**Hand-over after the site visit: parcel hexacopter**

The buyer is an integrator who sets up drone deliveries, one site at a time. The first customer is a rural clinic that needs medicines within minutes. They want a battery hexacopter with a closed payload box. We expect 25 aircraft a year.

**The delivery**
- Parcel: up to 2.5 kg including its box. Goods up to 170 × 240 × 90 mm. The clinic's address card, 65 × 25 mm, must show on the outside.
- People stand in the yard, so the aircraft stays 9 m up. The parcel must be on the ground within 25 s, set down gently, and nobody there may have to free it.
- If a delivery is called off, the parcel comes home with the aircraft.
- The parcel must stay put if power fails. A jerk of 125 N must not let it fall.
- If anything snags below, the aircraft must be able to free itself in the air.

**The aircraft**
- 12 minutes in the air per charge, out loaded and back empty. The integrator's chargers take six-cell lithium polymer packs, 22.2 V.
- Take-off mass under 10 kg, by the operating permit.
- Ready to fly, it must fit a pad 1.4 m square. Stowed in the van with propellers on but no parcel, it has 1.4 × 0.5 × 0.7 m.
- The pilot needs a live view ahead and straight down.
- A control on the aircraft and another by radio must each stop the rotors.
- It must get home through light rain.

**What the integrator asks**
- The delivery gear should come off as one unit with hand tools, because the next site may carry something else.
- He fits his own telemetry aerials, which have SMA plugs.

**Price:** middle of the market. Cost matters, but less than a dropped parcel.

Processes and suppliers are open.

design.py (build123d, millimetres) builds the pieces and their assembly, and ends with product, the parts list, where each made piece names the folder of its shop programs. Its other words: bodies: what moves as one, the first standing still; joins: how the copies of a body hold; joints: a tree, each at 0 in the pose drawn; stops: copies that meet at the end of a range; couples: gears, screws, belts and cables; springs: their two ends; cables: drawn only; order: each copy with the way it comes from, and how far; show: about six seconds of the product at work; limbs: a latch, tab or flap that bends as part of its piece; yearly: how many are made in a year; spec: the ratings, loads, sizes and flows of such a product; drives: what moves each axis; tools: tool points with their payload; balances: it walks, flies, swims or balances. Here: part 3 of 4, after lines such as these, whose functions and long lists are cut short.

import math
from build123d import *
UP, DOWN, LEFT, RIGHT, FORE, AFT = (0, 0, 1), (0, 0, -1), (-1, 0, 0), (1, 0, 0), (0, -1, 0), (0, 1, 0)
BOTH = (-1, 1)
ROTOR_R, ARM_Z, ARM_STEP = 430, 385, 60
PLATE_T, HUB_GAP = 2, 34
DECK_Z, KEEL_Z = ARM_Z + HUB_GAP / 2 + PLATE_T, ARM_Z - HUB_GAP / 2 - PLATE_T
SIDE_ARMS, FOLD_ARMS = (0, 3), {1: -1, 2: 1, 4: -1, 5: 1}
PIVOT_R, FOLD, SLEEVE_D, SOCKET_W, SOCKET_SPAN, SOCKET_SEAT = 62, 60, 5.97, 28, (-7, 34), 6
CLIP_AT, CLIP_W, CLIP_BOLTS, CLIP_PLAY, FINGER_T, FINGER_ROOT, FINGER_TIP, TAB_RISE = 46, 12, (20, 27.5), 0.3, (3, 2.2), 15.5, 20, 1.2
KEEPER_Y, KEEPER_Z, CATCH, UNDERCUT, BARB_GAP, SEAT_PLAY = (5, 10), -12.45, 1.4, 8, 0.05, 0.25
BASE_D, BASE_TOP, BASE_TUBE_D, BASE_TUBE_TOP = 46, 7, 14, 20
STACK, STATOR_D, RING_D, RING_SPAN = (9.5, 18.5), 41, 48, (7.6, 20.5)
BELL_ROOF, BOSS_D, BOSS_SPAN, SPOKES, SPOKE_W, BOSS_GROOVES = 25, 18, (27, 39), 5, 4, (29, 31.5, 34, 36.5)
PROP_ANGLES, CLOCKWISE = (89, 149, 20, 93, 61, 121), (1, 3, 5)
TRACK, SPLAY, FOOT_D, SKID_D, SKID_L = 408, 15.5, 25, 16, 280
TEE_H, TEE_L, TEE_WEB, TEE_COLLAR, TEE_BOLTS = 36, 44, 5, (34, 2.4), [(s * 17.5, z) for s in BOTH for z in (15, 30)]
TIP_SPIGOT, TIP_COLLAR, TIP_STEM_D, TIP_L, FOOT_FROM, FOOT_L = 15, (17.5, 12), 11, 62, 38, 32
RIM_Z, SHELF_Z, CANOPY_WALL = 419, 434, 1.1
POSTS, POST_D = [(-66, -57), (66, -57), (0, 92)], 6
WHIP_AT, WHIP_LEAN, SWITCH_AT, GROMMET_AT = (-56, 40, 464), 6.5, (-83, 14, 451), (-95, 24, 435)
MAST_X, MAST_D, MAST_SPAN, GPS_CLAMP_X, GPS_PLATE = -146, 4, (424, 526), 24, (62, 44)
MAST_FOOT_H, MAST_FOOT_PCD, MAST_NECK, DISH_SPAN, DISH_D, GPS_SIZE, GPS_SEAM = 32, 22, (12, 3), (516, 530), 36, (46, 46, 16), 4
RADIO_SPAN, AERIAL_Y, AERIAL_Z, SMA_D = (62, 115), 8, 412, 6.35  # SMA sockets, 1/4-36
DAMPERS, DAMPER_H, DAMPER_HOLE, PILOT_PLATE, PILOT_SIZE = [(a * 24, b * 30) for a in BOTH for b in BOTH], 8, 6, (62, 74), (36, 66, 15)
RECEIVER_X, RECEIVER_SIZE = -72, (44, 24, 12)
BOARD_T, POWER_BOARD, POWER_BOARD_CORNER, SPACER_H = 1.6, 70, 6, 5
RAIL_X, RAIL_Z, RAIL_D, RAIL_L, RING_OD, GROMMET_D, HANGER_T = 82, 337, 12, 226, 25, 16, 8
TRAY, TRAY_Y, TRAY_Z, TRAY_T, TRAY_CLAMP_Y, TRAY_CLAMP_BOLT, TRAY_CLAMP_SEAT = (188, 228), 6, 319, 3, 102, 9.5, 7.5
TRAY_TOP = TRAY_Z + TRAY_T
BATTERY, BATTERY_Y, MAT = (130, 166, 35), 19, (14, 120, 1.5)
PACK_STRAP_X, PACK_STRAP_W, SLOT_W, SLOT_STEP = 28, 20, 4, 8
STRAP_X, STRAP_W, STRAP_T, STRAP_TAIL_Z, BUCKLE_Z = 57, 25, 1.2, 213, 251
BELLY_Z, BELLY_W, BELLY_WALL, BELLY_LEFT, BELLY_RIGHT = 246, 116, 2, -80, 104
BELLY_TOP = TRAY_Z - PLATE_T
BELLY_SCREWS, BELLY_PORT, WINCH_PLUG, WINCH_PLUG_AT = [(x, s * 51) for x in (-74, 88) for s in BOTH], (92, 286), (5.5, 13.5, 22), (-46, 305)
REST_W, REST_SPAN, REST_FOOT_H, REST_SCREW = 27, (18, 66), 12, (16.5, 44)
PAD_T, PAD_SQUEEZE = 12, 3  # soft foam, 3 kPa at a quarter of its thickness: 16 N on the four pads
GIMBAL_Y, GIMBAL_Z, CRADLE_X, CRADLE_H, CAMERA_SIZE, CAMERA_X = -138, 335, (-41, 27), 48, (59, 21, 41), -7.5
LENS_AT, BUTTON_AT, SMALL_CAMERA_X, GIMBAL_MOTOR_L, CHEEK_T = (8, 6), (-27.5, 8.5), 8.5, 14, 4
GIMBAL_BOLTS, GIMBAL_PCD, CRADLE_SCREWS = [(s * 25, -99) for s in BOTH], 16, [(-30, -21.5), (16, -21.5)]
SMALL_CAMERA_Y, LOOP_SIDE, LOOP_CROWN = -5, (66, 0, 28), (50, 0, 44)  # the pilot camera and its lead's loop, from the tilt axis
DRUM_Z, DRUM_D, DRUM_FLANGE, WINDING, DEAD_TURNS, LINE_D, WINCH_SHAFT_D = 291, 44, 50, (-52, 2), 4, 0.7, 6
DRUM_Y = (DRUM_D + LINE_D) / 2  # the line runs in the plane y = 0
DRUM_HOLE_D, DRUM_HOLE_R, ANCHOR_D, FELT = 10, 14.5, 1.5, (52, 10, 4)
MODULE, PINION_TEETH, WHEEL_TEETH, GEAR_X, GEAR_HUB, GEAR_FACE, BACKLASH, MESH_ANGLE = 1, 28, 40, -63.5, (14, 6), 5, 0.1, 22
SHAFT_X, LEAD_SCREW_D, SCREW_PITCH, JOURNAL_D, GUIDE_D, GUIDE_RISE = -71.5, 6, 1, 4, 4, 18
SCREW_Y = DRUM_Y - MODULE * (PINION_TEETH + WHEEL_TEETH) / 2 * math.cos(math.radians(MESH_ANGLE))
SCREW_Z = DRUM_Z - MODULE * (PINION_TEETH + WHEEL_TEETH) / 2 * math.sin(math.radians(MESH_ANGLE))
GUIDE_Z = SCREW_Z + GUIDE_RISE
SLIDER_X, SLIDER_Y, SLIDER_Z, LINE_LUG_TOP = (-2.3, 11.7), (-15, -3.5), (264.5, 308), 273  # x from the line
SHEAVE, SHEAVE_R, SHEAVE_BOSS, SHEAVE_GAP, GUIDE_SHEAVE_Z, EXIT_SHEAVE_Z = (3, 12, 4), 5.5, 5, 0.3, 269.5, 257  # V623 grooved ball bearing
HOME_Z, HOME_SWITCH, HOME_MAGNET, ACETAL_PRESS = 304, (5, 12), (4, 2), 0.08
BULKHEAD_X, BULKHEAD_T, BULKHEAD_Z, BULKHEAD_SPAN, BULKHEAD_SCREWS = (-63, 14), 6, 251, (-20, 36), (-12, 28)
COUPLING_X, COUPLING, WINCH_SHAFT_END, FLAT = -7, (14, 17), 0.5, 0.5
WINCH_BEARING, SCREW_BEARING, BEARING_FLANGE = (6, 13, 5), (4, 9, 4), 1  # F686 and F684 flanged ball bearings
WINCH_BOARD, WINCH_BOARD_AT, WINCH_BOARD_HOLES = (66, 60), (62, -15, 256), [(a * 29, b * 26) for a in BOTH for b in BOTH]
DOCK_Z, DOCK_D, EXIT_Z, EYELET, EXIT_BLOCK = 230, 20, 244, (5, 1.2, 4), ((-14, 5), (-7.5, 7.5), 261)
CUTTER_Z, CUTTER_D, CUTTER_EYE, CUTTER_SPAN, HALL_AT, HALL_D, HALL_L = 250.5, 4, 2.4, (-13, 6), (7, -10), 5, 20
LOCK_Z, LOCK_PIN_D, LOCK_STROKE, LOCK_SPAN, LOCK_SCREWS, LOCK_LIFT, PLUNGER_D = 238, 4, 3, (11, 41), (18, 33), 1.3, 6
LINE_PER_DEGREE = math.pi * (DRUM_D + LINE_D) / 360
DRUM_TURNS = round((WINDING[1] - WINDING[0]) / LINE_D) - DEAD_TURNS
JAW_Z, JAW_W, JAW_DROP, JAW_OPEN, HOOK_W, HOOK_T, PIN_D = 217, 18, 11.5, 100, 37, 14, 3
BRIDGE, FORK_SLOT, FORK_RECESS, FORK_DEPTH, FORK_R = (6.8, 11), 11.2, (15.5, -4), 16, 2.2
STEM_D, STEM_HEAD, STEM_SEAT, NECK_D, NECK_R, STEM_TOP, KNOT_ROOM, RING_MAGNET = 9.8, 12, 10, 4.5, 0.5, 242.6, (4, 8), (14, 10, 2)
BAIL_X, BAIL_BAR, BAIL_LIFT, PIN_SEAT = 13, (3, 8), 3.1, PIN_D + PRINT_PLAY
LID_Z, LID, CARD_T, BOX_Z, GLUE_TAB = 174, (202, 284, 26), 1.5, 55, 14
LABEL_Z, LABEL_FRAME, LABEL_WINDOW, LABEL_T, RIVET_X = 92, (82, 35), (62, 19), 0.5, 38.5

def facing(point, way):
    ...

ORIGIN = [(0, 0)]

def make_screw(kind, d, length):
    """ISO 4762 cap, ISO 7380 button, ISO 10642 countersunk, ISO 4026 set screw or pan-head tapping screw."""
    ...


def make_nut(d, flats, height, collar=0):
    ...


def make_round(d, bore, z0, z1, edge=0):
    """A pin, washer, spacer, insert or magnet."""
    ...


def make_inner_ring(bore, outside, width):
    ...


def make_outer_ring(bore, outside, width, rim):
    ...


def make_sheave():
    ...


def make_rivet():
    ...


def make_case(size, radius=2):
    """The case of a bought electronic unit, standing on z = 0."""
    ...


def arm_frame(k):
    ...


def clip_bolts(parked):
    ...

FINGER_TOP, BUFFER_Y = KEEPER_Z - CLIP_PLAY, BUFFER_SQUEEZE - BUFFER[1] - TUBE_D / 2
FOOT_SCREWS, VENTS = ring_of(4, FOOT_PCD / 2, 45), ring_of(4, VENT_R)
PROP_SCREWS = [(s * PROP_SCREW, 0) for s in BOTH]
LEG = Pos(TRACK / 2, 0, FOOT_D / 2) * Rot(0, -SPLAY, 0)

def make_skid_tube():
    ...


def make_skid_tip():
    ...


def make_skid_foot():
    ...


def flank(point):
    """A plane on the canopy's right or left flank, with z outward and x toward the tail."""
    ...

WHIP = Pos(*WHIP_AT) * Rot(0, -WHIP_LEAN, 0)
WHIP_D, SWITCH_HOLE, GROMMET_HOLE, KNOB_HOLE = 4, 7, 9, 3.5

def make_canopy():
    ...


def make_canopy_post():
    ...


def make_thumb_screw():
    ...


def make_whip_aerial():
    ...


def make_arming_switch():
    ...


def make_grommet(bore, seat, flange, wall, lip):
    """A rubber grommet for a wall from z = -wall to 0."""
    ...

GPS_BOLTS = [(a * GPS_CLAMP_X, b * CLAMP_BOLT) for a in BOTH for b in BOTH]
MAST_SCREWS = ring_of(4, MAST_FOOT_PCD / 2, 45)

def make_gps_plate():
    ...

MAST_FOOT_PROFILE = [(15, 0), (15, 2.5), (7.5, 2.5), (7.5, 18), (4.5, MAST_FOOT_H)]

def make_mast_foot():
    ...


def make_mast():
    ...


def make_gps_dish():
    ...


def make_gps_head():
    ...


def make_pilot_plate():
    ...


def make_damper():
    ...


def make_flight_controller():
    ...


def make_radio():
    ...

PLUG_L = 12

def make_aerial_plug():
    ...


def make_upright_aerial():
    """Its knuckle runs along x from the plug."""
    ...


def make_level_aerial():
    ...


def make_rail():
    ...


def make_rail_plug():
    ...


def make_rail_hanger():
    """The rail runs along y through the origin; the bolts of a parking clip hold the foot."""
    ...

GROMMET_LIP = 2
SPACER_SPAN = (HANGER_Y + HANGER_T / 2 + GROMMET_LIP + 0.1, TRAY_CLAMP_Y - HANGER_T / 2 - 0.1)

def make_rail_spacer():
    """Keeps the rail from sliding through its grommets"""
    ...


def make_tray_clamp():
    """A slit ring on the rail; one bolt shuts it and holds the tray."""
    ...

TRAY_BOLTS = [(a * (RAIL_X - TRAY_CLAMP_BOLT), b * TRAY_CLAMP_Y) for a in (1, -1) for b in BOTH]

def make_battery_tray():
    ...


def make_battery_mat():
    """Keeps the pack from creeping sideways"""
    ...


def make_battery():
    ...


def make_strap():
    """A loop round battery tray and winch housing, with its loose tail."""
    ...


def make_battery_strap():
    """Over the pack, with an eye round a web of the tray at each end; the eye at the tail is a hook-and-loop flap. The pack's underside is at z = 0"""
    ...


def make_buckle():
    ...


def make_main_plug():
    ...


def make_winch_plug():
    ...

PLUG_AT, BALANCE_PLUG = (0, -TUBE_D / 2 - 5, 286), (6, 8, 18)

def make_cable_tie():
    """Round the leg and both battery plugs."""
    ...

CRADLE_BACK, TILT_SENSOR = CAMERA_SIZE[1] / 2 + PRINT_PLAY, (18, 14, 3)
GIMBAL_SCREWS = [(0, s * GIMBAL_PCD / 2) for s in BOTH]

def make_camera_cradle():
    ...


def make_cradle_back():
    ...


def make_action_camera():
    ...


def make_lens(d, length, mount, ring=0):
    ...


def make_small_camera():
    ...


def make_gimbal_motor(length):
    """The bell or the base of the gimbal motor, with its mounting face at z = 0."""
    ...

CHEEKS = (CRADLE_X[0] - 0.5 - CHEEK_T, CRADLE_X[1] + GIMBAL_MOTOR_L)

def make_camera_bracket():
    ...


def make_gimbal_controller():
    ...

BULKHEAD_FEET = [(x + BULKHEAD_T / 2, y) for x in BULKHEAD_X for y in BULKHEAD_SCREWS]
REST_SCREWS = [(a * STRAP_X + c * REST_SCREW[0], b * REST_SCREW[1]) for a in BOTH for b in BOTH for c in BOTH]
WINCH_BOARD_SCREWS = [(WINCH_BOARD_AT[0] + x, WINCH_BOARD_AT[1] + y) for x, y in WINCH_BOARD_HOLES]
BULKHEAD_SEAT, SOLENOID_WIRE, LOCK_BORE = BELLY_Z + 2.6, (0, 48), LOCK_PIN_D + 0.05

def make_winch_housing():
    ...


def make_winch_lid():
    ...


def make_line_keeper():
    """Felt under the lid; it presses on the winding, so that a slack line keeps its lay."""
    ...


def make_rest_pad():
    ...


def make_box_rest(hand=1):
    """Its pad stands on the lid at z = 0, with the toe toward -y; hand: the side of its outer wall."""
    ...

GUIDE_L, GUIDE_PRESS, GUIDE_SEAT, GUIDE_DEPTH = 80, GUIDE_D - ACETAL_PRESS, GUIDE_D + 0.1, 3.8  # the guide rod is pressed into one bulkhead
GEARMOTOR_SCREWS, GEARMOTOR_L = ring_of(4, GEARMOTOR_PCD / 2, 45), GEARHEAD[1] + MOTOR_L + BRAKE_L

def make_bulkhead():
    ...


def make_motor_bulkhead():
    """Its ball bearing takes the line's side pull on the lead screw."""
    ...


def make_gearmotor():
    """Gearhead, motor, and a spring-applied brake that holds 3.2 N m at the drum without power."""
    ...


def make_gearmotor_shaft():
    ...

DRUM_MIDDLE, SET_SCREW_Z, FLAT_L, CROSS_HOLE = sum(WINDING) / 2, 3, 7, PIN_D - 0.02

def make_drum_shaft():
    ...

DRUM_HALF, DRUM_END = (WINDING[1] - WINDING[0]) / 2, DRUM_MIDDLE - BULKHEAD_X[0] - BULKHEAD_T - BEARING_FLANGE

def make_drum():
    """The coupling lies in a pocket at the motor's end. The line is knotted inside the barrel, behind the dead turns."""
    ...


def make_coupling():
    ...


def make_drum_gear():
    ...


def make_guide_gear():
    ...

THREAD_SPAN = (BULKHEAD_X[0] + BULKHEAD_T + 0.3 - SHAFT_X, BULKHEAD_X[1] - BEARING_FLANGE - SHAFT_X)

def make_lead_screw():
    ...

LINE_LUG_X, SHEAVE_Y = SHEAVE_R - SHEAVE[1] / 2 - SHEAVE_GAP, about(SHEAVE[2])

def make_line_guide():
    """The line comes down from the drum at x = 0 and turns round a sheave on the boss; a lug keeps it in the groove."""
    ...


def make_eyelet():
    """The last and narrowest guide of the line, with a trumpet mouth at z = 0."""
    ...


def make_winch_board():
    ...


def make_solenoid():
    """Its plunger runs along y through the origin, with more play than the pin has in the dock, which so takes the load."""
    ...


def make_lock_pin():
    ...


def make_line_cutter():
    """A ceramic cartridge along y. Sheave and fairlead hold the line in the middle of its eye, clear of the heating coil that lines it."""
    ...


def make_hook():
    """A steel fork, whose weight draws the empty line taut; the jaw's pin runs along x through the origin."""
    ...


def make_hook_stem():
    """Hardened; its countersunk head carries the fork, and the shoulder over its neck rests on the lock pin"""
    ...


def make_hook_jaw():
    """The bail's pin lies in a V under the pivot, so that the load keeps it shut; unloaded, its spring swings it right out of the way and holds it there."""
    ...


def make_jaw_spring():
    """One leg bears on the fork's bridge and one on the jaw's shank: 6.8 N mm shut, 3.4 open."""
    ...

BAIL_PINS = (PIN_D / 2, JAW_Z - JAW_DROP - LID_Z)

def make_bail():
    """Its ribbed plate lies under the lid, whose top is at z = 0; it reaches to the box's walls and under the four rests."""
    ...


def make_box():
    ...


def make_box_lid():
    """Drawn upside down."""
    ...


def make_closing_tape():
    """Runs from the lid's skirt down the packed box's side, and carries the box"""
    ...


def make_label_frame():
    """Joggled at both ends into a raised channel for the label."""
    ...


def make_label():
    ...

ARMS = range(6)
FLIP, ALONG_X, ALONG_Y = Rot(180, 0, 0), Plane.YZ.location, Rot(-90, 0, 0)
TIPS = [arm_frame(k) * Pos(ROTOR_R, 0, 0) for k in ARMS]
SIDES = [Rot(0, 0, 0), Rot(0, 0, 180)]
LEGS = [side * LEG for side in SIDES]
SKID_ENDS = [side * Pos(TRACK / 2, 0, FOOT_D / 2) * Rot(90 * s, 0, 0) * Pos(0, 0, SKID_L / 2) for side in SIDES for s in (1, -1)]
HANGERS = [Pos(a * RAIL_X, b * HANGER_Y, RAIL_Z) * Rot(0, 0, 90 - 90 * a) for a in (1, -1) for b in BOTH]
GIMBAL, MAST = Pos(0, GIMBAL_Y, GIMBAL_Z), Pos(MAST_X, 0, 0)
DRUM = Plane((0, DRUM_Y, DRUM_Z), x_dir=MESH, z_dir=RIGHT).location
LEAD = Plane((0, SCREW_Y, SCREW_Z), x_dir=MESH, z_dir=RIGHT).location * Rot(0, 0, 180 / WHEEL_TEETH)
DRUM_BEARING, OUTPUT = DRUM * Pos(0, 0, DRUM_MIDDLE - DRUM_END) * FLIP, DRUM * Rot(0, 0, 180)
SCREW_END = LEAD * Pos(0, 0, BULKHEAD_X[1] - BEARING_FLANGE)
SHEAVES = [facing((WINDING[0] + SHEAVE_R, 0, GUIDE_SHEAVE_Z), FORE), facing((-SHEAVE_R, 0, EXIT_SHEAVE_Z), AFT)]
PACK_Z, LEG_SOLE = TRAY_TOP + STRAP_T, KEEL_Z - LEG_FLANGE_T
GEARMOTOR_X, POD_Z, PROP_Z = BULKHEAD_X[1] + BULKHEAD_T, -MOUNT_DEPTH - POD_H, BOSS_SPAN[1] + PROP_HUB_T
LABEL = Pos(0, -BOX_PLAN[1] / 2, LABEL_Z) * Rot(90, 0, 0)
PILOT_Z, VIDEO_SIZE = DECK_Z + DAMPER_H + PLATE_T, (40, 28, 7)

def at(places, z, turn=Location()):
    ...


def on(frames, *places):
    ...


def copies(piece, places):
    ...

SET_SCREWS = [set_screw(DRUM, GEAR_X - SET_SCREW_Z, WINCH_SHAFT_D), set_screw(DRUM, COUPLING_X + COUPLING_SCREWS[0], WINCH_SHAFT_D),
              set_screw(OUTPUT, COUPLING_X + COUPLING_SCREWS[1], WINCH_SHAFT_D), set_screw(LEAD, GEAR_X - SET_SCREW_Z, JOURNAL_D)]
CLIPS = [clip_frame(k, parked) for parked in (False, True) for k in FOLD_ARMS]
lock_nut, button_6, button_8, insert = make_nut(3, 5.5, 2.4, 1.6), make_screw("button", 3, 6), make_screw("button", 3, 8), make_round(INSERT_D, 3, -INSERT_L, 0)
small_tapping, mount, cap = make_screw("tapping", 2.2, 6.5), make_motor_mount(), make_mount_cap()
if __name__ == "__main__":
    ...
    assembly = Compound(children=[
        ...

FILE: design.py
        *copies(lock_nut, on(LEGS, *[facing((-TEE_WEB, y, z), LEFT) for y, z in TEE_BOLTS])),  # Tee nut
        *copies(make_skid_tube(), on(LEGS, Pos(0, -SKID_L / 2, 0) * ALONG_Y)),  # Skid tube
        *copies(make_skid_tip(), SKID_ENDS),  # Skid tip
        *copies(make_skid_foot(), on(SKID_ENDS, Pos(0, 0, FOOT_FROM))),  # Skid foot

        Pos(0, 0, RIM_Z) * make_canopy(),  # Canopy-1
        *copies(make_canopy_post(), at(POSTS, DECK_Z)),  # Canopy post
        *copies(button_8, at(POSTS, DECK_Z - PLATE_T, FLIP)),  # Post screw
        *copies(make_thumb_screw(), at(POSTS, SHELF_Z)),  # Canopy knob
        WHIP * make_whip_aerial(),  # Whip aerial-1
        Pos(0, 0, RIM_Z) * flank(SWITCH_AT).location * Pos(0, 0, 0.2) * make_arming_switch(),  # Arming switch-1
        Pos(0, 0, RIM_Z) * flank(GROMMET_AT).location * make_grommet(6.2, GROMMET_HOLE, 13, CANOPY_WALL + 0.1, 1.6),  # Canopy grommet-1
        *copies(make_damper(), at(DAMPERS, DECK_Z)),  # Damper
        Pos(0, 0, DECK_Z + DAMPER_H) * make_pilot_plate(),  # Controller plate-1
        Pos(0, 0, PILOT_Z) * make_flight_controller(),  # Flight controller-1
        Pos(RECEIVER_X, 0, DECK_Z) * make_case(RECEIVER_SIZE),  # Receiver-1
        Pos(0, 0, DECK_Z) * make_radio(),  # Telemetry radio-1
        *copies(make_aerial_plug(), [facing((RADIO_SPAN[1], s * AERIAL_Y, AERIAL_Z), RIGHT) for s in BOTH]),  # Aerial plug

        Pos(RADIO_SPAN[1] + PLUG_L, -AERIAL_Y, AERIAL_Z) * make_upright_aerial(),  # Upright aerial-1
        facing((RADIO_SPAN[1] + PLUG_L, AERIAL_Y, AERIAL_Z), RIGHT) * make_level_aerial(),  # Level aerial-1
        MAST * Pos(0, 0, DECK_Z - PLATE_T) * make_gps_plate(),  # GPS plate-1
        *copies(make_screw("cap", 3, 40), on([MAST], *at(GPS_BOLTS, DECK_Z))),  # GPS bolt
        *copies(make_nut(3, 5.5, 2.4), on([MAST], *at(GPS_BOLTS, KEEL_Z + PLATE_T, FLIP))),  # GPS nut
        MAST * Pos(0, 0, DECK_Z) * make_mast_foot(),  # Mast foot-1
        *copies(make_screw("cap", 2.5, 8), on([MAST], *at(MAST_SCREWS, DECK_Z + MAST_FOOT_PROFILE[1][1]))),  # Mast screw
        *copies(make_nut(2.5, 5, 2), on([MAST], *at(MAST_SCREWS, DECK_Z - PLATE_T, FLIP))),  # Mast nut
        MAST * Pos(0, 0, MAST_SPAN[0]) * make_mast(),  # Mast-1
        MAST * Pos(0, 0, DISH_SPAN[0]) * make_gps_dish(),  # GPS dish-1
        MAST * Pos(0, 0, DISH_SPAN[1]) * make_gps_head(),  # GPS head-1

        *copies(make_rail_hanger(), HANGERS),  # Rail hanger
        *copies(insert, at(clip_bolts(True), KEEL_Z)),  # Hanger insert
        *copies(make_grommet(RAIL_D - 0.2, GROMMET_D, 20, HANGER_T, GROMMET_LIP), on(HANGERS, Pos(0, HANGER_T / 2, 0) * ALONG_Y)),  # Rail grommet
        *copies(make_rail(), [Pos(a * RAIL_X, -RAIL_L / 2, RAIL_Z) * ALONG_Y for a in (1, -1)]),  # Rail
        *copies(make_rail_spacer(), [facing((a * RAIL_X, b * SPACER_SPAN[0], RAIL_Z), (0, b, 0)) for a in (1, -1) for b in BOTH]),  # Rail spacer
        *copies(make_rail_plug(), [facing((a * RAIL_X, b * RAIL_L / 2, RAIL_Z), (0, b, 0)) for a in (1, -1) for b in BOTH]),  # Rail plug
        *copies(make_tray_clamp(), [Pos(a * RAIL_X, b * TRAY_CLAMP_Y, RAIL_Z) * Rot(0, 0, 90 - 90 * a) for a in (1, -1) for b in BOTH]),  # Tray clamp
        *copies(make_screw("button", 3, 25), at(TRAY_BOLTS, TRAY_Z, FLIP)),  # Tray bolt
        *copies(insert, at(TRAY_BOLTS, RAIL_Z + TRAY_CLAMP_SEAT)),  # Clamp insert
        *copies(lock_nut, at(GIMBAL_BOLTS, TRAY_Z, FLIP)),  # Camera bracket nut
        Pos(0, 0, TRAY_Z) * make_battery_tray(),  # Battery tray-1
        Pos(0, 0, TRAY_TOP) * make_battery_mat(),  # Battery mat-1
        Pos(0, BATTERY_Y, PACK_Z) * make_battery(),  # Battery-1
        *copies(make_battery_strap(), [Pos(s * PACK_STRAP_X, BATTERY_Y, PACK_Z) for s in BOTH]),  # Battery strap
        *copies(make_strap(), [Pos(s * STRAP_X, 0, BELLY_Z) for s in BOTH]),  # Strap
        *copies(make_buckle(), [Pos(s * STRAP_X, -BELLY_W / 2 - 2 * STRAP_T, BUCKLE_Z) * Rot(90, 0, 0) for s in BOTH]),  # Buckle
        LEG * Pos(*PLUG_AT) * make_main_plug(),  # Main plug-1
        LEG * Pos(10 + BALANCE_PLUG[0] / 2, PLUG_AT[1], PLUG_AT[2] - 20) * make_case(BALANCE_PLUG, 0.8),  # Balance plug-1
        LEG * Pos(0, 0, PLUG_AT[2] - 8) * make_cable_tie(),  # Cable tie-1

        GIMBAL * make_camera_bracket(),  # Camera bracket-1
        *copies(make_screw("button", 3, 12), at(GIMBAL_BOLTS, TRAY_TOP + 4)),  # Camera bracket bolt
        GIMBAL * make_camera_cradle(),  # Camera cradle-1
        GIMBAL * Pos(0, CRADLE_BACK, 0) * make_cradle_back(),  # Cradle back-1
        *copies(small_tapping, [GIMBAL * facing((x, CRADLE_BACK + 1.6, z), AFT) for x, z in CRADLE_SCREWS]),  # Cradle screw
        GIMBAL * Pos(0, CRADLE_BACK + 1.6, 0) * ALONG_Y * make_case(TILT_SENSOR, 1),  # Tilt sensor-1
        GIMBAL * make_action_camera(),  # Action camera-1
        GIMBAL * facing((LENS_AT[0], -CAMERA_SIZE[1] / 2, LENS_AT[1]), FORE) * make_lens(22, 9, 4),  # Action camera lens-1
        GIMBAL * Pos(SMALL_CAMERA_X, SMALL_CAMERA_Y, CRADLE_H / 2) * make_small_camera(),  # Pilot camera-1
        GIMBAL * facing((SMALL_CAMERA_X, -12, CRADLE_H / 2 + 12), FORE) * make_lens(16, 13, 4, 19),  # Pilot camera lens-1
        GIMBAL * Pos(CRADLE_X[1], 0, 0) * ALONG_X * make_gimbal_motor(8.5),  # Gimbal motor bell-1
        GIMBAL * Pos(CHEEKS[1], 0, 0) * ALONG_X * FLIP * make_gimbal_motor(GIMBAL_MOTOR_L - 8.6),  # Gimbal motor base-1
        *copies(make_screw("button", 2.5, 6), [GIMBAL * facing((x, y, z), way) for x, way in ((CRADLE_X[1] - 2.5, LEFT), (CHEEKS[1] + 2.4, RIGHT)) for y, z in GIMBAL_SCREWS]),  # Gimbal screw
        GIMBAL * facing((CHEEKS[0], 0, 0), RIGHT) * make_round(PIN_D, 0, 0, 8, 0.3),  # Gimbal pin-1
        GIMBAL * Pos(CHEEKS[1] + CHEEK_T, 0, -4) * make_gimbal_controller(),  # Gimbal controller-1

        Location() * make_winch_housing(),  # Winch housing-1
        Pos(0, 0, BELLY_TOP) * make_winch_lid(),  # Winch lid-1
        Pos(DRUM_MIDDLE, DRUM_Y, BELLY_TOP - FELT[2]) * make_line_keeper(),  # Line keeper-1
        Pos(BELLY_RIGHT, *WINCH_PLUG_AT) * make_winch_plug(),  # Winch plug-1
        *copies(insert, at(BELLY_SCREWS, BELLY_TOP) + at(REST_SCREWS, BELLY_Z, FLIP)),  # Housing insert
        *copies(make_screw("button", 3, 10), at(BELLY_SCREWS, TRAY_TOP) + at(REST_SCREWS, BELLY_Z - 5, FLIP)),  # Housing screw
        *copies(make_box_rest(), on(SIDES, Pos(STRAP_X, 0, LID_Z))),  # Right box rest
        *copies(make_box_rest(-1), on(SIDES, Pos(-STRAP_X, 0, LID_Z))),  # Left box rest
        *copies(make_rest_pad(), on(SIDES, *[Pos(s * STRAP_X, -sum(REST_SPAN) / 2, LID_Z - PAD_SQUEEZE) for s in (1, -1)])),  # Rest pad
        Pos(BULKHEAD_X[0], 0, 0) * ALONG_X * make_bulkhead(),  # Bulkhead-1
        Pos(BULKHEAD_X[1], 0, 0) * ALONG_X * make_motor_bulkhead(),  # Motor bulkhead-1
        *copies(make_screw("tapping", 2.9, 13), at(BULKHEAD_FEET, BULKHEAD_SEAT, FLIP)),  # Bulkhead screw
        Pos(GEARMOTOR_X, DRUM_Y, DRUM_Z) * ALONG_X * make_gearmotor(),  # Winch gearmotor-1
        OUTPUT * Pos(0, 0, GEARMOTOR_X) * make_gearmotor_shaft(),  # Winch gearmotor shaft-1
        *copies(make_screw("button", 3, 10), [facing((BULKHEAD_X[1], DRUM_Y + y, DRUM_Z + z), LEFT) for y, z in GEARMOTOR_SCREWS]),  # Gearmotor screw
        DRUM * Pos(0, 0, COUPLING_X) * make_coupling(),  # Coupling-1
        DRUM * Pos(0, 0, SHAFT_X) * make_drum_shaft(),  # Drum shaft-1
        DRUM * Pos(0, 0, DRUM_MIDDLE) * make_drum(),  # Drum-1
        DRUM * Pos(0, 0, DRUM_MIDDLE) * Rot(0, 90, 0) * Pos(0, 0, -16) * make_round(PIN_D, 0, 0, 32, 0.3),  # Drum pin-1
        DRUM * Pos(0, 0, DRUM_MIDDLE) * make_round(DRUM_D + 2 * LINE_D, DRUM_D, -DRUM_HALF, DRUM_HALF),  # Wound line-1
        DRUM_BEARING * make_outer_ring(*WINCH_BEARING, 15),  # Drum bearing outer-1
        DRUM_BEARING * make_inner_ring(*WINCH_BEARING),  # Drum bearing inner-1
        DRUM * Pos(0, 0, GEAR_X) * FLIP * make_drum_gear(),  # Drum gear-1
        LEAD * Pos(0, 0, GEAR_X) * FLIP * make_guide_gear(),  # Guide gear-1
        LEAD * Pos(0, 0, SHAFT_X) * make_lead_screw(),  # Lead screw-1
        SCREW_END * make_outer_ring(*SCREW_BEARING, 10.3),  # Screw bearing outer-1
        SCREW_END * make_inner_ring(*SCREW_BEARING),  # Screw bearing inner-1
        *copies(make_screw("set", 3, 4), SET_SCREWS),  # Set screw
        facing((BULKHEAD_X[0], SCREW_Y, GUIDE_Z), RIGHT) * make_round(GUIDE_D, 0, 0, GUIDE_L, 0.4),  # Guide rod-1
        Pos(WINDING[0], 0, 0) * make_line_guide(),  # Line guide-1
        *copies(make_sheave(), SHEAVES),  # Sheave
        *copies(make_inner_ring(*SHEAVE), on(SHEAVES, Pos(0, 0, SHEAVE_Y[0]))),  # Sheave inner ring
        facing((WINDING[0] + SHEAVE_R, SHEAVE_Y[1], GUIDE_SHEAVE_Z), AFT) * make_screw("button", 3, 14),  # Sheave screw-1
        SHEAVES[1] * Pos(0, 0, -7) * make_round(PIN_D, 0, 0, 14, 0.3),  # Sheave pin-1
        facing((WINDING[0] + SLIDER_X[0], SCREW_Y, HOME_Z), RIGHT) * make_round(HOME_MAGNET[0], 0, 0, HOME_MAGNET[1], 0.15),  # Home magnet-1
        facing((BULKHEAD_X[0] + BULKHEAD_T, SCREW_Y, HOME_Z), LEFT) * make_round(HOME_SWITCH[0], 0, 0, HOME_SWITCH[1], 0.3),  # Home switch-1
        Pos(0, 0, EXIT_Z) * make_eyelet(),  # Exit eyelet-1
        DRUM * Pos(0, 0, SHAFT_X - 3) * make_round(6, 0, 0, 3, 0.2),  # Encoder magnet-1
        Pos(BELLY_LEFT + BELLY_WALL, DRUM_Y, DRUM_Z) * ALONG_X * make_case((20, 20, 2.6)),  # Encoder-1
        Pos(0, 0, CUTTER_Z) * make_line_cutter(),  # Line cutter-1
        Pos(*HALL_AT, DOCK_Z + 0.5) * make_round(HALL_D, 0, 0, HALL_L, 0.3),  # Hall switch-1
        Pos(0, 0, LOCK_Z) * make_solenoid(),  # Lock solenoid-1
        facing((0, 0, LOCK_Z), AFT) * make_lock_pin(),  # Lock pin-1
        *copies(make_screw("button", 3, 5), at([(0, y) for y in LOCK_SCREWS], BELLY_Z + BELLY_WALL)),  # Solenoid screw
        Pos(*WINCH_BOARD_AT) * make_winch_board(),  # Winch board-1
        *copies(small_tapping, at(WINCH_BOARD_SCREWS, WINCH_BOARD_AT[2] + BOARD_T)),  # Winch board screw

        Pos(0, 0, JAW_Z) * make_hook(),  # Hook-1
        Pos(0, 0, JAW_Z) * make_hook_stem(),  # Hook stem-1
        Pos(0, 0, JAW_Z + BRIDGE[1]) * make_round(*RING_MAGNET[:2], 0, RING_MAGNET[2], 0.2),  # Hook magnet-1
        Pos(0, 0, JAW_Z) * make_hook_jaw(),  # Hook jaw-1
        Pos(0, 0, JAW_Z) * make_jaw_spring(),  # Jaw spring-1
        facing((-18, 0, JAW_Z), RIGHT) * make_round(PIN_D, 0, 0, 36, 0.3),  # Jaw pin-1
        Pos(0, 0, LID_Z) * make_bail(),  # Bail-1
        facing((-16, 0, LID_Z + BAIL_PINS[0]), RIGHT) * make_round(PIN_D, 0, 0, 32, 0.3),  # Lid pin-1
        facing((-14, 0, LID_Z + BAIL_PINS[1]), RIGHT) * make_round(PIN_D, 0, 0, 28, 0.3),  # Bail pin-1
        Pos(0, 0, LID_Z) * FLIP * make_box_lid(),  # Box lid-1
        Pos(0, 0, BOX_Z) * make_box(),  # Box-1
        *copies(make_closing_tape(), SIDES),  # Closing tape
        LABEL * make_label_frame(),  # Label frame-1
        LABEL * make_label(),  # Label-1
        *copies(make_rivet(), on([LABEL], *at([(s * RIVET_X, 0) for s in BOTH], LABEL_T))),  # Rivet
    ])


# Pieces

CARBON_SHEET = "phenolic laminate"
CARBON_TUBE = "aluminium 6061-T6"
CARBON_ROD = "aluminium 7075-T6"
ALUMINIUM, ACETAL, STAINLESS = "aluminium 6061-T6", "acetal (POM)", "stainless steel 303"
CARBON, BLACK, BLACK_METAL, BLUE, WHITE = "#1c1c1e plastic", "#151515 plastic", "#181818 anodised aluminium", "#0f86d8 anodised aluminium", "#e4e2da plastic"


def made(name, material, finish, folder=None, **more):
    return {name: {"folder": folder or name.lower().replace(" ", "_"), "material": material, "finish": finish, **more}}


def printed(*names):
    return {key: value for name in names for key, value in made(name, "PA12", BLACK).items()}


def unit(what, finish, grams, material="ABS", **more):
    return {"bought": what, "finish": finish, "grams": grams, "material": material, **more}


def tapped(d, pitch, places, z0, z1, male=False):
    return [{"male": male, "d": d, "pitch": pitch, "from": [x, y, z0], "to": [x, y, z1]} for x, y in places]


# Screws in metal threads and plain nuts take medium thread locker.
FASTENERS = {
    "ISO7380 M3x5": ["Solenoid screw"], "ISO7380 M3x6": ["Motor screw"], "ISO7380 M3x8": ["Pivot screw", "Post screw"], "ISO7380 M3x10": ["Housing screw", "Gearmotor screw"],
    "ISO7380 M3x12": ["Camera bracket bolt"], "ISO7380 M3x14": ["Board bolt", "Sheave screw"], "ISO7380 M3x16": ["Tee bolt"], "ISO7380 M3x25": ["Tray bolt"], "ISO4762 M3x45": ["Hub bolt"],
    "ISO7380 M2.5x6": ["Gimbal screw"], "ISO4762 M2.5x6": ["Plate screw", "Tip box screw"], "ISO4762 M2.5x8": ["Mast screw"], "ISO4762 M2.5x12": ["Cap screw"],
    "ISO4762 M3x14": ["Heel bolt"], "ISO4762 M3x50": ["Bracket bolt"], "ISO7089 M3": ["Bracket washer"],
    "ISO4762 M3x40": ["Leg bolt", "GPS bolt"], "ISO10511 M3": ["Hub nut", "Board nut", "Bracket nut", "Leg nut", "Tee nut", "Camera bracket nut"], "ISO4032 M3": ["GPS nut"], "ISO4032 M2.5": ["Mast nut"],
    "ISO4026 M3x4": ["Set screw"], "TAPPING 2.2x6.5": ["Lid screw", "Cradle screw", "Winch board screw"], "TAPPING 2.9x13": ["Bulkhead screw"]}
STANDARD = {
    "ISO10642 M3x12": ["Propeller screw"], "INSERT M3x5": ["Hanger insert", "Clamp insert", "Housing insert"], "ISO2338 3x8": ["Gimbal pin"], "ISO2338 3x28": ["Bail pin"],
    "ISO2338 3x32": ["Drum pin", "Lid pin"], "ISO2338 3x36": ["Jaw pin"], "ISO2338 3x14": ["Sheave pin"], "ISO2338 4x80": ["Guide rod"], "RIVET 2x2": ["Rivet"],
    "MAGNET 4x2": ["Home magnet"], "FOOT 8x2": ["Clip buffer"]}
ROTOR_MOTOR = "brushless outrunner motor 4110, 400 rpm/V, 22.2 V 500 W"
WINCH_MOTOR = "geared DC motor 26 x 84 mm with spring-applied holding brake 0.06 N m, planetary 53:1 that stands 3.2 N m, ball bearings, 24 V 30 W, 178 rpm"
GIMBAL_MOTOR, SOLENOID = "brushless gimbal motor 2804, 12 V 4 W", "pull solenoid with return spring, 24 V 4 W, 3 mm stroke"
SMALL_BEARING, FLANGED_BEARING, GROOVED_BEARING = "flanged ball bearing F684ZZ 4 x 9 x 4", "flanged ball bearing F686ZZ 6 x 13 x 5", "grooved ball bearing V623ZZ 3 x 12 x 4"

PIECES = {
    **made("Lower plate", CARBON_SHEET, CARBON), **made("Upper plate", CARBON_SHEET, CARBON), **made("Motor plate", CARBON_SHEET, CARBON), **made("GPS plate", CARBON_SHEET, CARBON),
    **made("Controller plate", CARBON_SHEET, CARBON), **made("Battery tray", CARBON_SHEET, CARBON), **made("Winch lid", CARBON_SHEET, CARBON),
    **made("Side arm tube", CARBON_TUBE, BLACK_METAL), **made("Folding arm tube", CARBON_TUBE, BLACK_METAL), **made("Leg tube", CARBON_TUBE, BLACK_METAL),
    **made("Skid tube", CARBON_TUBE, BLACK_METAL), **made("Rail", CARBON_TUBE, BLACK_METAL), **made("Mast", CARBON_ROD, BLACK_METAL),
    **made("Tube clamp", ALUMINIUM, BLACK_METAL), **made("Pivot socket", ALUMINIUM, BLACK_METAL), **made("Pivot sleeve", STAINLESS, "stainless steel"), **made("Canopy post", ALUMINIUM, BLACK_METAL),
    **made("Motor mount", ALUMINIUM, BLACK_METAL), **made("Front motor mount", ALUMINIUM, BLUE, "motor_mount"),
    **made("Mount cap", ALUMINIUM, BLACK_METAL), **made("Front mount cap", ALUMINIUM, BLUE, "mount_cap"),
    **made("Propeller cap", ALUMINIUM, "#8a8b8e anodised aluminium"),
    **made("Hook", STAINLESS, "blackened steel"), **made("Hook stem", "stainless steel 420", "stainless steel"), **made("Jaw spring", "stainless spring steel 301", "stainless steel"),
    **made("Rest pad", "foam", "#141414 fabric"), **made("Line keeper", "felt", "#77787c fabric"), **made("Battery mat", "rubber EPDM", "black rubber"),
    **made("Mast foot", ALUMINIUM, "#8a8b8e anodised aluminium"), **made("GPS dish", ALUMINIUM, BLACK_METAL),
    **made("Skid tip", ALUMINIUM, BLACK_METAL), **made("Skid foot", "rubber EPDM", "black rubber"), **made("Canopy", "ASA", WHITE),
    **printed("Arm clip", "Tip box", "Tip box lid", "Leg bracket", "Tee", "Rail hanger", "Rail spacer", "Tray clamp", "Camera bracket", "Camera cradle", "Cradle back",
              "Winch housing", "Right box rest", "Left box rest", "Bail"),
    **made("Hook jaw", "PA12", "#77787c plastic"),
    **made("Bulkhead", ACETAL, BLACK), **made("Motor bulkhead", ACETAL, BLACK), **made("Drum", ACETAL, WHITE), **made("Drum gear", "brass C360", "brass"), **made("Guide gear", "aluminium 7075-T6", "aluminium"),
    **made("Drum shaft", STAINLESS, "stainless steel"), **made("Coupling", ALUMINIUM, "aluminium"),
    **made("Lead screw", STAINLESS, "stainless steel", threads=tapped(LEAD_SCREW_D, SCREW_PITCH, ORIGIN, *THREAD_SPAN, True)),
    **made("Line guide", ACETAL, WHITE, threads=[
        {"male": False, "d": LEAD_SCREW_D, "pitch": SCREW_PITCH, "from": [SLIDER_X[0], SCREW_Y, SCREW_Z], "to": [SLIDER_X[1], SCREW_Y, SCREW_Z]},
        {"male": False, "d": 3, "pitch": 0.5, "from": [SHEAVE_R, SHEAVE_Y[0], GUIDE_SHEAVE_Z], "to": [SHEAVE_R, SLIDER_Y[0], GUIDE_SHEAVE_Z]}]),
    **made("Power board", "FR4", "green plastic"), **made("Winch board", "FR4", "green plastic"),
    **made("Box", "card", "#dedcd6 card"), **made("Box lid", "card", "#dedcd6 card"), **made("Label", "card", "#f4f4f2 card"), **made("Label frame", "stainless steel 304", "stainless steel"),
    **{name: {"bought": size, "finish": "blackened steel"} for size, names in FASTENERS.items() for name in names},
    **{name: {"bought": size} for size, names in STANDARD.items() for name in names},
    "Motor base": unit(ROTOR_MOTOR, "#55565a anodised aluminium", 26, "aluminium", threads=tapped(3, 0.5, FOOT_SCREWS, PLATE_T, BASE_TOP)),
    "Motor bell": unit(ROTOR_MOTOR, "#8a8b8e anodised aluminium", 15, "aluminium", threads=tapped(3, 0.5, PROP_SCREWS, BOSS_SPAN[1], BOSS_SPAN[1] - 8)),
    "Stator": unit(ROTOR_MOTOR, "copper", 78, "copper"), "Magnet ring": unit(ROTOR_MOTOR, "#101010 paint", 34, "steel"), "Motor shaft": unit(ROTOR_MOTOR, "steel", 5, "steel"),
    "Board spacer": unit("nylon spacer 6 x 3.2 x 5", WHITE, 0.1, "PA6"),
    "Anticlockwise propeller": unit("carbon propeller 400 x 135, anticlockwise", "#2a2a2c plastic", 25, "carbon fibre"),
    "Clockwise propeller": unit("carbon propeller 400 x 135, clockwise", "#2a2a2c plastic", 25, "carbon fibre"),
    "Speed controller": unit("potted waterproof brushless speed controller 40 A, 22.2 V, IP65", BLACK, 32),
    "Video transmitter": unit("video transmitter 5.8 GHz, 12 V 2 W", "#3a3a3a paint", 16), "Video socket": unit("SMA elbow socket", "brass", 5, "brass"),
    "Canopy knob": unit("knurled thumb screw M3 x 6", BLACK_METAL, 1.2, "aluminium", threads=tapped(3, 0.5, ORIGIN, 0, -6, True)),
    "Whip aerial": unit("whip aerial 433 MHz", BLACK, 4), "Arming switch": unit("latching arming and stop switch 5 V", BLACK, 5),
    "Canopy grommet": unit("cable grommet 6 x 9", "black rubber", 0.4, "rubber"), "Rail grommet": unit("rail grommet 12 x 16", "black rubber", 1.6, "rubber"),
    "Edge grommet": unit("cable grommet strip for 2 mm sheet", "black rubber", 0.8, "rubber"),
    "Damper": unit("damping ball 11 mm", "black rubber", 0.8, "silicone"), "Rail plug": unit("nylon tube plug 12 mm", BLACK, 0.8, "PA6"),
    "Flight controller": unit("flight controller with gyroscopes and barometer, 5 V 2.5 W", "#2b2b30 plastic", 38),
    "Receiver": unit("radio control receiver 5 V 0.5 W", BLACK, 16), "GPS head": unit("GPS and compass head 5 V 0.5 W", BLACK, 30),
    "Telemetry radio": unit("telemetry radio 900 MHz, 5 V 4 W", BLACK, 24, threads=[
        {"male": True, "d": SMA_D, "pitch": 0.706, "from": [RADIO_SPAN[1], s * AERIAL_Y, AERIAL_Z - DECK_Z], "to": [RADIO_SPAN[1] + 6, s * AERIAL_Y, AERIAL_Z - DECK_Z]} for s in BOTH]),
    "Aerial plug": unit("SMA plug", "chrome", 4, "brass", threads=tapped(SMA_D, 0.706, ORIGIN, 0, 6.5)),
    "Upright aerial": unit("dipole aerial 900 MHz with knuckle", BLACK, 20), "Level aerial": unit("quarter-wave aerial 900 MHz", BLACK, 5),
    "Battery": unit("lithium polymer battery 6S 22.2 V 12 Ah 25C with protection board and thermistor", "#103f9e plastic", 1700),
    "Strap": unit("webbing strap 25 mm", "#121212 fabric", 8, "fabric"), "Buckle": unit("ladder buckle 25 mm", "#222222 plastic", 3, ACETAL),
    "Battery strap": unit("hook-and-loop strap 20 mm", "#121212 fabric", 5, "fabric"), "Winch plug": unit("plug and socket MR30, 3 poles, 15 A", "#e0b020 plastic", 3, "PA6"),
    "Closing tape": unit("polyester filament tape 50 mm", "#dedcd6 plastic", 1, "PET", flexible=True),
    "Main plug": unit("anti-spark plug and socket EC5, 120 A", "#c8281e plastic", 16, "PA6"), "Balance plug": unit("balance plug JST XH 7 way", "white plastic", 1, "PA6"),
    "Cable tie": unit("releasable cable tie 3.6 x 150", BLACK, 0.6, "PA6"), "Lead tie": unit("push-mount cable tie 2.5 x 100, trimmed", BLACK, 0.3, "PA6"),
    "Action camera": unit("action camera with its own cell", "#c4c4c4 paint", 70, threads=[
        {"male": False, "d": 12, "pitch": 0.5, "from": [LENS_AT[0], -CAMERA_SIZE[1] / 2, LENS_AT[1]], "to": [LENS_AT[0], 5 - CAMERA_SIZE[1] / 2, LENS_AT[1]]}]),
    "Action camera lens": unit("wide-angle lens M12", "#0c0c0c plastic", 6, threads=tapped(12, 0.5, ORIGIN, 0, -4, True)),
    "Pilot camera": unit("board camera 12 V 1 W", BLACK, 12, threads=[{"male": False, "d": 12, "pitch": 0.5, "from": [0, -7, 12], "to": [0, -2, 12]}]),
    "Pilot camera lens": unit("lens M12, 2.8 mm", "#2c2c2c plastic", 5, threads=tapped(12, 0.5, ORIGIN, 0, -4, True)),
    "Gimbal motor bell": unit(GIMBAL_MOTOR, "#2c2c2c paint", 18, "aluminium", threads=tapped(2.5, 0.45, GIMBAL_SCREWS, 0, 4.5)),
    "Gimbal motor base": unit(GIMBAL_MOTOR, BLACK_METAL, 22, "aluminium", threads=tapped(2.5, 0.45, GIMBAL_SCREWS, 0, 4.5)),
    "Gimbal controller": unit("gimbal motor driver 12 V 1 A", BLACK, 8), "Tilt sensor": unit("gyroscope and accelerometer module for the gimbal, 3.3 V", BLACK, 1.5),
    "Winch gearmotor": unit(WINCH_MOTOR, "steel", 215, "steel", threads=tapped(3, 0.5, GEARMOTOR_SCREWS, 0, 6)), "Winch gearmotor shaft": unit(WINCH_MOTOR, "steel", 5, "steel"),
    "Drum bearing outer": unit(FLANGED_BEARING, "steel", 2.2, "steel"), "Drum bearing inner": unit(FLANGED_BEARING, "steel", 0.9, "steel"),
    "Wound line": unit("braided polyethylene line 0.7 mm, 500 N, 11 m", "#d8d24a fabric", 4, "twine"),
    "Screw bearing outer": unit(SMALL_BEARING, "steel", 0.8, "steel"), "Screw bearing inner": unit(SMALL_BEARING, "steel", 0.3, "steel"),
    "Sheave": unit(GROOVED_BEARING, "steel", 2, "steel"), "Sheave inner ring": unit(GROOVED_BEARING, "steel", 0.4, "steel"),
    "Exit eyelet": unit("ceramic eyelet 5 mm, bore 1.2", "#e8b8c0 plastic", 0.3, "ceramic"), "Home switch": unit("omnipolar Hall switch 5 mm, 30 mT, 5 V", BLACK, 1.5),
    "Encoder magnet": unit("diametric magnet 6 x 3", "chrome", 0.6, "steel"), "Hook magnet": unit("ring magnet 14 x 10 x 2", "chrome", 1.1, "steel"),
    "Encoder": unit("magnetic encoder module AS5600, 5 V", "green plastic", 2, "FR4"), "Hall switch": unit("omnipolar Hall switch 5 mm, 3 mT, 5 V", BLACK, 2),
    "Line cutter": unit("hot-wire line cutter in a ceramic sleeve, 24 V 12 W, pulsed", "white plastic", 1, "ceramic"),
    "Lock solenoid": unit(SOLENOID, "zinc steel", 24, "steel", threads=tapped(3, 0.5, [(0, y) for y in LOCK_SCREWS], BELLY_Z - LOCK_Z, BELLY_Z - LOCK_Z - 3.3)),
    "Lock pin": unit(SOLENOID, "steel", 5, "steel"),
}


# Bodies and joints

def named(piece, *numbers):
    return [f"{piece}-{n}" for n in numbers]


def every(piece, count, first=1):
    return named(piece, *range(first, first + count))


def of_arm(k, piece, count=1):
    return every(piece, count, count * k + 1)


def spot(frame, x=0, y=0, z=0):
    return [round(v, 3) for v in (frame * Pos(x, y, z)).position]


def heading(frame, x, y, z):
    return [round(v, 5) for v in (frame * Pos(x, y, z)).position - frame.position]


NAMES = ["right", "rear right", "rear left", "left", "front left", "front right"]
FOLD_NO = {k: i + 1 for i, k in enumerate(FOLD_ARMS)}
ARM_BODY = [f"{NAMES[k]} arm" if k in FOLD_ARMS else "frame" for k in ARMS]
ROTOR = [f"{name} rotor" for name in NAMES]
TUBE = [f"Folding arm tube-{FOLD_NO[k]}" if k in FOLD_ARMS else f"Side arm tube-{SIDE_ARMS.index(k) + 1}" for k in ARMS]
MOUNT, CAP = every("Motor mount", 4) + every("Front motor mount", 2), every("Mount cap", 4) + every("Front mount cap", 2)
PROPELLER = [f"{'Clockwise' if k in CLOCKWISE else 'Anticlockwise'} propeller-{k // 2 + 1}" for k in ARMS]
ARM_PIECES = {"Cap screw": 4, "Motor plate": 1, "Plate screw": 4, "Tip box": 1, "Tip box screw": 4, "Speed controller": 1, "Tip box lid": 1, "Lid screw": 4,
              "Motor base": 1, "Motor screw": 4, "Stator": 1}

ROTOR_PIECES = {"Magnet ring": 1, "Motor bell": 1, "Motor shaft": 1, "Propeller cap": 1, "Propeller screw": 2}
VIDEO_UNIT, RESTS = ["Video transmitter-1", "Video socket-1"], [f"{hand} box rest-{n}" for n in (1, 2) for hand in ("Right", "Left")]

BODIES = {
    "frame": ["Lower plate-1"],
    **{ARM_BODY[k]: [TUBE[k], f"Pivot socket-{FOLD_NO[k]}", MOUNT[k], CAP[k], *(c for piece, n in ARM_PIECES.items() for c in of_arm(k, piece, n)), *VIDEO_UNIT * (k == 4)] for k in FOLD_ARMS},
    **{ROTOR[k]: [PROPELLER[k], *(c for piece, n in ROTOR_PIECES.items() for c in of_arm(k, piece, n))] for k in ARMS},
    "camera": ["Camera cradle-1", "Cradle back-1", "Tilt sensor-1", *every("Cradle screw", 2), "Action camera-1", "Action camera lens-1", "Pilot camera-1", "Pilot camera lens-1",
               "Gimbal motor bell-1", *every("Gimbal screw", 2), "Gimbal pin-1"],
    "drum": ["Drum-1", "Drum shaft-1", "Drum pin-1", "Wound line-1", "Coupling-1", "Winch gearmotor shaft-1", "Drum gear-1", "Encoder magnet-1", "Drum bearing inner-1", *every("Set screw", 3)],
    "lead screw": ["Lead screw-1", "Guide gear-1", "Set screw-4", "Screw bearing inner-1"],
    "line guide": ["Line guide-1", "Sheave inner ring-1", "Sheave screw-1", "Home magnet-1"],
    "guide sheave": ["Sheave-1"],
    "exit sheave": ["Sheave-2"],
    "lock pin": ["Lock pin-1"],
    "hook": ["Hook-1", "Hook stem-1", "Hook magnet-1", "Jaw pin-1", "Jaw spring-1"],
    "jaw": ["Hook jaw-1"],
    "parcel": ["Bail-1", "Lid pin-1", "Bail pin-1", "Box lid-1", "Box-1", *every("Closing tape", 2), "Label frame-1", "Label-1", *every("Rivet", 2)],
}

FINGER_BEND, DROP, UNHOOKED = 4.2, DRUM_TURNS * 360, 300
CLEAR, IDLERS = {"lock": LOCK_STROKE, "drum": 90}, ("guide sheave", "exit sheave")


def in_line(k):
    """The turn that lays a propeller along its arm."""
    return (ARM_STEP * k - PROP_ANGLES[k] + 90) % 180 - 90


JOINTS = [
    *[{"name": f"{NAMES[k]} fold", "type": "hinge", "on": "frame", "moves": ARM_BODY[k], "at": spot(arm_frame(k), PIVOT_R), "axis": [0, 0, way], "range": [0, FOLD],
       "holds_by": [f"Arm clip-{FOLD_NO[k]}", f"Pivot socket-{FOLD_NO[k]}"],
       "after": {ROTOR[k]: in_line(k), ROTOR[(k + way) % 6]: in_line((k + way) % 6), f"clip {FOLD_NO[k]}": FINGER_BEND, f"clip {FOLD_NO[k] + 4}": FINGER_BEND}} for k, way in FOLD_ARMS.items()],
    *[{"name": ROTOR[k], "type": "hinge", "on": ARM_BODY[k], "moves": ROTOR[k], "at": spot(TIPS[k], z=STACK[0]), "axis": [0, 0, -1 if k in CLOCKWISE else 1]} for k in ARMS],
    {"name": "camera tilt", "type": "hinge", "on": "frame", "moves": "camera", "at": spot(GIMBAL), "axis": RIGHT, "range": [-20, 90]},
    # The winch takes the weight off the pin before the solenoid pulls it; the rest pads give, and let the stem's shoulder rise off it.
    {"name": "lock", "type": "slide", "on": "frame", "moves": "lock pin", "at": [0, LOCK_SPAN[0], LOCK_Z], "axis": AFT, "range": [0, LOCK_STROKE]},
    {"name": "drum", "type": "hinge", "on": "frame", "moves": "drum", "at": [DRUM_MIDDLE, DRUM_Y, DRUM_Z], "axis": RIGHT, "range": [0, DROP], "after": {"lock": LOCK_STROKE}},
    {"name": "lead screw", "type": "hinge", "on": "frame", "moves": "lead screw", "at": [DRUM_MIDDLE, SCREW_Y, SCREW_Z], "axis": RIGHT},
    {"name": "line guide", "type": "slide", "on": "frame", "moves": "line guide", "at": [WINDING[0], SCREW_Y, GUIDE_Z], "axis": RIGHT, "range": [0, DRUM_TURNS * LINE_D]},
    *[{"name": name, "type": "hinge", "on": body, "moves": name, "at": spot(frame), "axis": heading(frame, *UP)} for name, body, frame in zip(IDLERS, ("line guide", "frame"), SHEAVES)],
    {"name": "line", "type": "cord", "on": "frame", "moves": "hook", "at": [0, 0, EXIT_Z], "axis": DOWN, "range": [0, round(DROP * LINE_PER_DEGREE) + 1]},
    {"name": "jaw", "type": "hinge", "on": "hook", "moves": "jaw", "at": [0, 0, JAW_Z], "axis": LEFT, "range": [0, JAW_OPEN], "holds_by": "load", "after": {**CLEAR, "parcel": 2}},
    {"name": "parcel", "type": "slide", "on": "hook", "moves": "parcel", "at": [0, 0, JAW_Z - JAW_DROP], "axis": UP, "range": [-UNHOOKED, BAIL_LIFT], "comes_out": True,
     "holds_by": ["Hook jaw-1", "Bail pin-1"], "after": {**CLEAR, "jaw": JAW_OPEN}},
]
STOPS = [
    *[{"joint": f"{NAMES[k]} fold", "at": FOLD * parked, "between": [TUBE[k], f"Arm clip-{FOLD_NO[k] + 4 * parked}"]} for k in FOLD_ARMS for parked in (0, 1)],
    {"joint": "jaw", "at": 0, "between": ["Hook jaw-1", "Hook-1"]}, {"joint": "jaw", "at": JAW_OPEN, "between": ["Hook jaw-1", "Hook-1"]},
    {"joint": "parcel", "at": BAIL_LIFT, "between": ["Bail-1", "Hook-1"]},
    {"joint": "lock", "at": LOCK_STROKE, "between": ["Lock pin-1", "Lock solenoid-1"]},
]
LIMBS = [{"name": f"clip {n}", "of": f"Arm clip-{n}", "box": [[-CLIP_W, -FINGER_ROOT, -HUB_GAP / 2], [CLIP_W, FINGER_TIP + 1, KEEPER_Z + CATCH + 0.1]],
          "at": spot(frame, 0, -FINGER_ROOT, FINGER_TOP - FINGER_T[0] / 2), "axis": heading(frame, *LEFT), "range": [0, FINGER_BEND]} for n, frame in enumerate(CLIPS, 1)]


def pairs(first, second, how):
    return [[a, b, how] for a, b in zip(first, second * (len(first) if len(second) == 1 else 1))]


# The corner tabs of box and lid are glued, and both are then lacquered, cut edges included
JOINS = [
    *[[f"Pivot socket-{FOLD_NO[k]}", TUBE[k], "glue"] for k in FOLD_ARMS],
    *[[f"Tube clamp-{n + 1}", TUBE[0 if n < 6 else 3], "clamp"] for n in range(16)],
    *pairs(MOUNT, TUBE, "clamp"), *pairs(CAP, TUBE, "clamp"), *pairs(every("Speed controller", 6), every("Tip box", 6), "glue"),
    *pairs(every("Clip buffer", 8), every("Arm clip", 8), "glue"),
    ["Video transmitter-1", "Tip box lid-5", "glue"], ["Video socket-1", "Video transmitter-1", "solder"],
    *pairs(every("Leg tube", 2), every("Leg bracket", 2), "glue"),
    *pairs(every("Tee", 2), every("Leg tube", 2), "clamp"), *pairs(every("Tee", 2), every("Skid tube", 2), "clamp"),
    *[[c, f"Skid tube-{k + 1}", "glue"] for k in (0, 1) for c in of_arm(k, "Skid tip", 2)], *pairs(every("Skid foot", 4), every("Skid tip", 4), "press"),
    *pairs(["Whip aerial-1", "Arming switch-1"], ["Canopy-1"], "glue"), ["Canopy grommet-1", "Canopy-1", "snap"], ["Edge grommet-1", "Lower plate-1", "snap"], *pairs(every("Lead tie", 4), ["Upper plate-1"], "snap"),
    *pairs(every("Damper", 4), ["Upper plate-1"], "snap"), *pairs(every("Damper", 4), ["Controller plate-1"], "snap"),
    ["Flight controller-1", "Controller plate-1", "glue"], *pairs(["Receiver-1", "Telemetry radio-1"], ["Upper plate-1"], "glue"),
    *pairs(["Upright aerial-1", "Level aerial-1"], every("Aerial plug", 2), "crimp"),
    *pairs(["Mast foot-1", "GPS dish-1"], ["Mast-1"], "glue"), ["GPS head-1", "GPS dish-1", "glue"],
    *[[c, f"Rail hanger-{h}", "press"] for k, h in enumerate((2, 4, 3, 1)) for c in of_arm(k, "Hanger insert", 2)],
    *pairs(every("Clamp insert", 4), every("Tray clamp", 4), "press"), *pairs(every("Rail grommet", 4), every("Rail hanger", 4), "snap"),
    *[[c, f"Rail-{k + 1}", how] for k in (0, 1) for piece, how in (("Rail grommet", "press"), ("Rail plug", "glue"), ("Tray clamp", "clamp")) for c in of_arm(k, piece, 2)],
    *pairs(every("Strap", 2), ["Winch housing-1"], "tie"), ["Battery mat-1", "Battery tray-1", "glue"],
    *pairs(every("Battery strap", 2), ["Battery-1"], "tie"),
    *pairs(every("Buckle", 2), every("Strap", 2), "sew"), *[["Cable tie-1", c, "tie"] for c in ("Leg tube-1", "Main plug-1", "Balance plug-1")],
    ["Pilot camera-1", "Camera cradle-1", "glue"], ["Gimbal pin-1", "Camera cradle-1", "glue"], ["Gimbal controller-1", "Camera bracket-1", "glue"], ["Tilt sensor-1", "Cradle back-1", "glue"],
    *pairs(every("Housing insert", 12), ["Winch housing-1"], "press"), *pairs(["Drum bearing outer-1", "Guide rod-1"], ["Bulkhead-1"], "press"), ["Screw bearing outer-1", "Motor bulkhead-1", "press"],
    ["Drum pin-1", "Drum shaft-1", "press"], ["Drum pin-1", "Drum-1", "press"], ["Wound line-1", "Drum-1", "linked"], ["Encoder magnet-1", "Drum shaft-1", "glue"],
    ["Home magnet-1", "Line guide-1", "press"], ["Home switch-1", "Bulkhead-1", "press"], ["Line keeper-1", "Winch lid-1", "glue"], *pairs(every("Rest pad", 4), RESTS, "glue"),
    *pairs(["Exit eyelet-1", "Encoder-1", "Line cutter-1", "Hall switch-1", "Sheave pin-1", "Winch plug-1"], ["Winch housing-1"], "glue"),
    *pairs(["Hook stem-1", "Hook magnet-1"], ["Hook-1"], "glue"), ["Jaw pin-1", "Hook-1", "press"], *pairs(["Lid pin-1", "Bail pin-1"], ["Bail-1"], "glue"),
    ["Bail-1", "Box lid-1", "glue"], *[[c, other, "glue"] for c in every("Closing tape", 2) for other in ("Box lid-1", "Box-1")], ["Label-1", "Box-1", "glue"],
]


# Order of assembly

def put(what, way=UP, travel=60, **more):
    return {"put": [what] if isinstance(what, str) else what, "from": list(way), "travel": travel, **more}


def first(what):
    return {"put": [what]}


def group(name, *steps):
    return {"group": name, "steps": list(steps)}


def arm_steps(k):
    def one(piece):
        return f"{piece}-{k + 1}"
    root = [put(f"@clip {FOLD_NO[k]}", heading(TIPS[k], -1, 0, 0)), put(f"Pivot socket-{FOLD_NO[k]}", heading(TIPS[k], -1, 0, 0)), put(f"Pivot sleeve-{FOLD_NO[k]}")] if k in FOLD_ARMS else []
    video = [put(VIDEO_UNIT[0], DOWN), put(VIDEO_UNIT[1], DOWN)] * (k == 4)
    motor = [one(piece) for piece in ("Motor base", "Stator", "Magnet ring", "Motor bell", "Motor shaft")]
    return [group(f"motor {k + 1}", first(one("Motor plate")), put(motor), put(of_arm(k, "Motor screw", 4), DOWN)),
            group(f"arm {k + 1}", first(MOUNT[k]), put(f"@motor {k + 1}"), put(of_arm(k, "Plate screw", 4)), put(TUBE[k]), put(CAP[k]), put(of_arm(k, "Cap screw", 4)),
                  put(one("Tip box"), DOWN), put(of_arm(k, "Tip box screw", 4), DOWN), put(one("Speed controller"), DOWN), put(one("Tip box lid"), DOWN),
                  put(of_arm(k, "Lid screw", 4), DOWN), *video, *root)]


def leg_steps(k):
    out, down = heading(LEGS[k], 1, 0, 0), heading(LEGS[k], 0, 0, -1)
    inward, ends = heading(LEGS[k], -1, 0, 0), [heading(end, 0, 0, 1) for end in SKID_ENDS[2 * k:2 * k + 2]]
    return [group(f"leg {k + 1}", first(f"Tee-{k + 1}"), put(f"Skid tube-{k + 1}", AFT, 170), put(f"Leg tube-{k + 1}", heading(LEGS[k], 0, 0, 1)),
                  put(of_arm(k, "Tee bolt", 4), out), put(of_arm(k, "Tee nut", 4), inward),
                  *[put(c, way) for piece in ("Skid tip", "Skid foot") for c, way in zip(of_arm(k, piece, 2), ends)]),
            put(f"@leg {k + 1}", down), put(f"Leg bolt-{k + 1}", FORE), put(f"Leg nut-{k + 1}", AFT)]


TO_SCREW = heading(DRUM, 1, 0, 0)
ORDER = [
    first("Lower plate-1"), put("Edge grommet-1"),
    put(every("Board bolt", 4), DOWN), put(every("Board spacer", 4)), put("Power board-1"), put(every("Board nut", 4)),
    put(every("Leg bracket", 2), DOWN), put(every("Bracket washer", 4, 9), DOWN), put(every("Heel bolt", 4), DOWN), put(every("Bracket nut", 4, 9)),
    *[group(f"clip {n}", first(f"Arm clip-{n}"), put(f"Clip buffer-{n}", heading(frame, *AFT))) for n, frame in enumerate(CLIPS, 1)],
    put(named("Tube clamp", *range(1, 12, 2))),
    *[step for k in ARMS for step in (*arm_steps(k), put(f"@arm {k + 1}"))],
    put(every("Pivot screw", 4), DOWN), put(named("Tube clamp", *range(2, 13, 2))),
    *[put(f"@clip {n}") for n in range(5, 9)],
    group("deck", first("Upper plate-1"), put(every("Lead tie", 4), DOWN), put(every("Canopy post", 3)), put(every("Post screw", 3), DOWN), put(every("Damper", 4))),
    put("@deck"), put(every("Pivot screw", 4, 5)), put(every("Hub bolt", 8), DOWN), put(every("Hub nut", 8)), put(every("Hub bolt", 4, 9)), put(every("Hub nut", 4, 9), DOWN),
    put(every("Bracket washer", 8), DOWN), put(every("Bracket bolt", 8), DOWN), put(every("Bracket nut", 8)),
    *[step for k, h in enumerate((2, 4, 3, 1)) for step in (
        group(f"hanger {h}", first(f"Rail hanger-{h}"), put(of_arm(k, "Hanger insert", 2)), put(f"Rail grommet-{h}", AFT)), put(f"@hanger {h}", DOWN))],
    put(every("Hub bolt", 8, 13)), *leg_steps(0), *leg_steps(1),
    put(["Receiver-1", "Telemetry radio-1"]),
    *[step for n, aerial in ((1, "Upright aerial-1"), (2, "Level aerial-1")) for step in (put(f"Aerial plug-{n}", RIGHT), put(aerial, RIGHT))],
    group("mast", first("GPS plate-1"), put("Mast foot-1"), put(every("Mast screw", 4)), put(every("Mast nut", 4), DOWN), put("Mast-1"), put("GPS dish-1"), put("GPS head-1")),
    {"put": named("Tube clamp", 13, 15), "path": [[-30, 0, 0], [0, 0, -40]]}, put(named("Tube clamp", 14, 16)), put("@mast"), put(every("GPS bolt", 4)), put(every("GPS nut", 2), DOWN), {"put": every("GPS nut", 2, 3), "path": [[0, 0, -6], [0, -1, 0], [-24, 0, 0], [0, 0, -40]]},

    group("drum", first("Drum shaft-1"), put("Coupling-1", RIGHT), put("Set screw-2", TO_SCREW), put("Drum-1", LEFT, 100), put("Drum pin-1", TO_SCREW)),
    group("guide", first("Line guide-1"), put("Home magnet-1", LEFT), put(["Sheave-1", "Sheave inner ring-1"], AFT), put("Sheave screw-1", AFT), put("Lead screw-1", RIGHT, 100)),
    group("gearmotor", first("Motor bulkhead-1"), put(["Screw bearing outer-1", "Screw bearing inner-1"], LEFT), put(["Winch gearmotor-1", "Winch gearmotor shaft-1"], RIGHT), put(every("Gearmotor screw", 4), LEFT)),
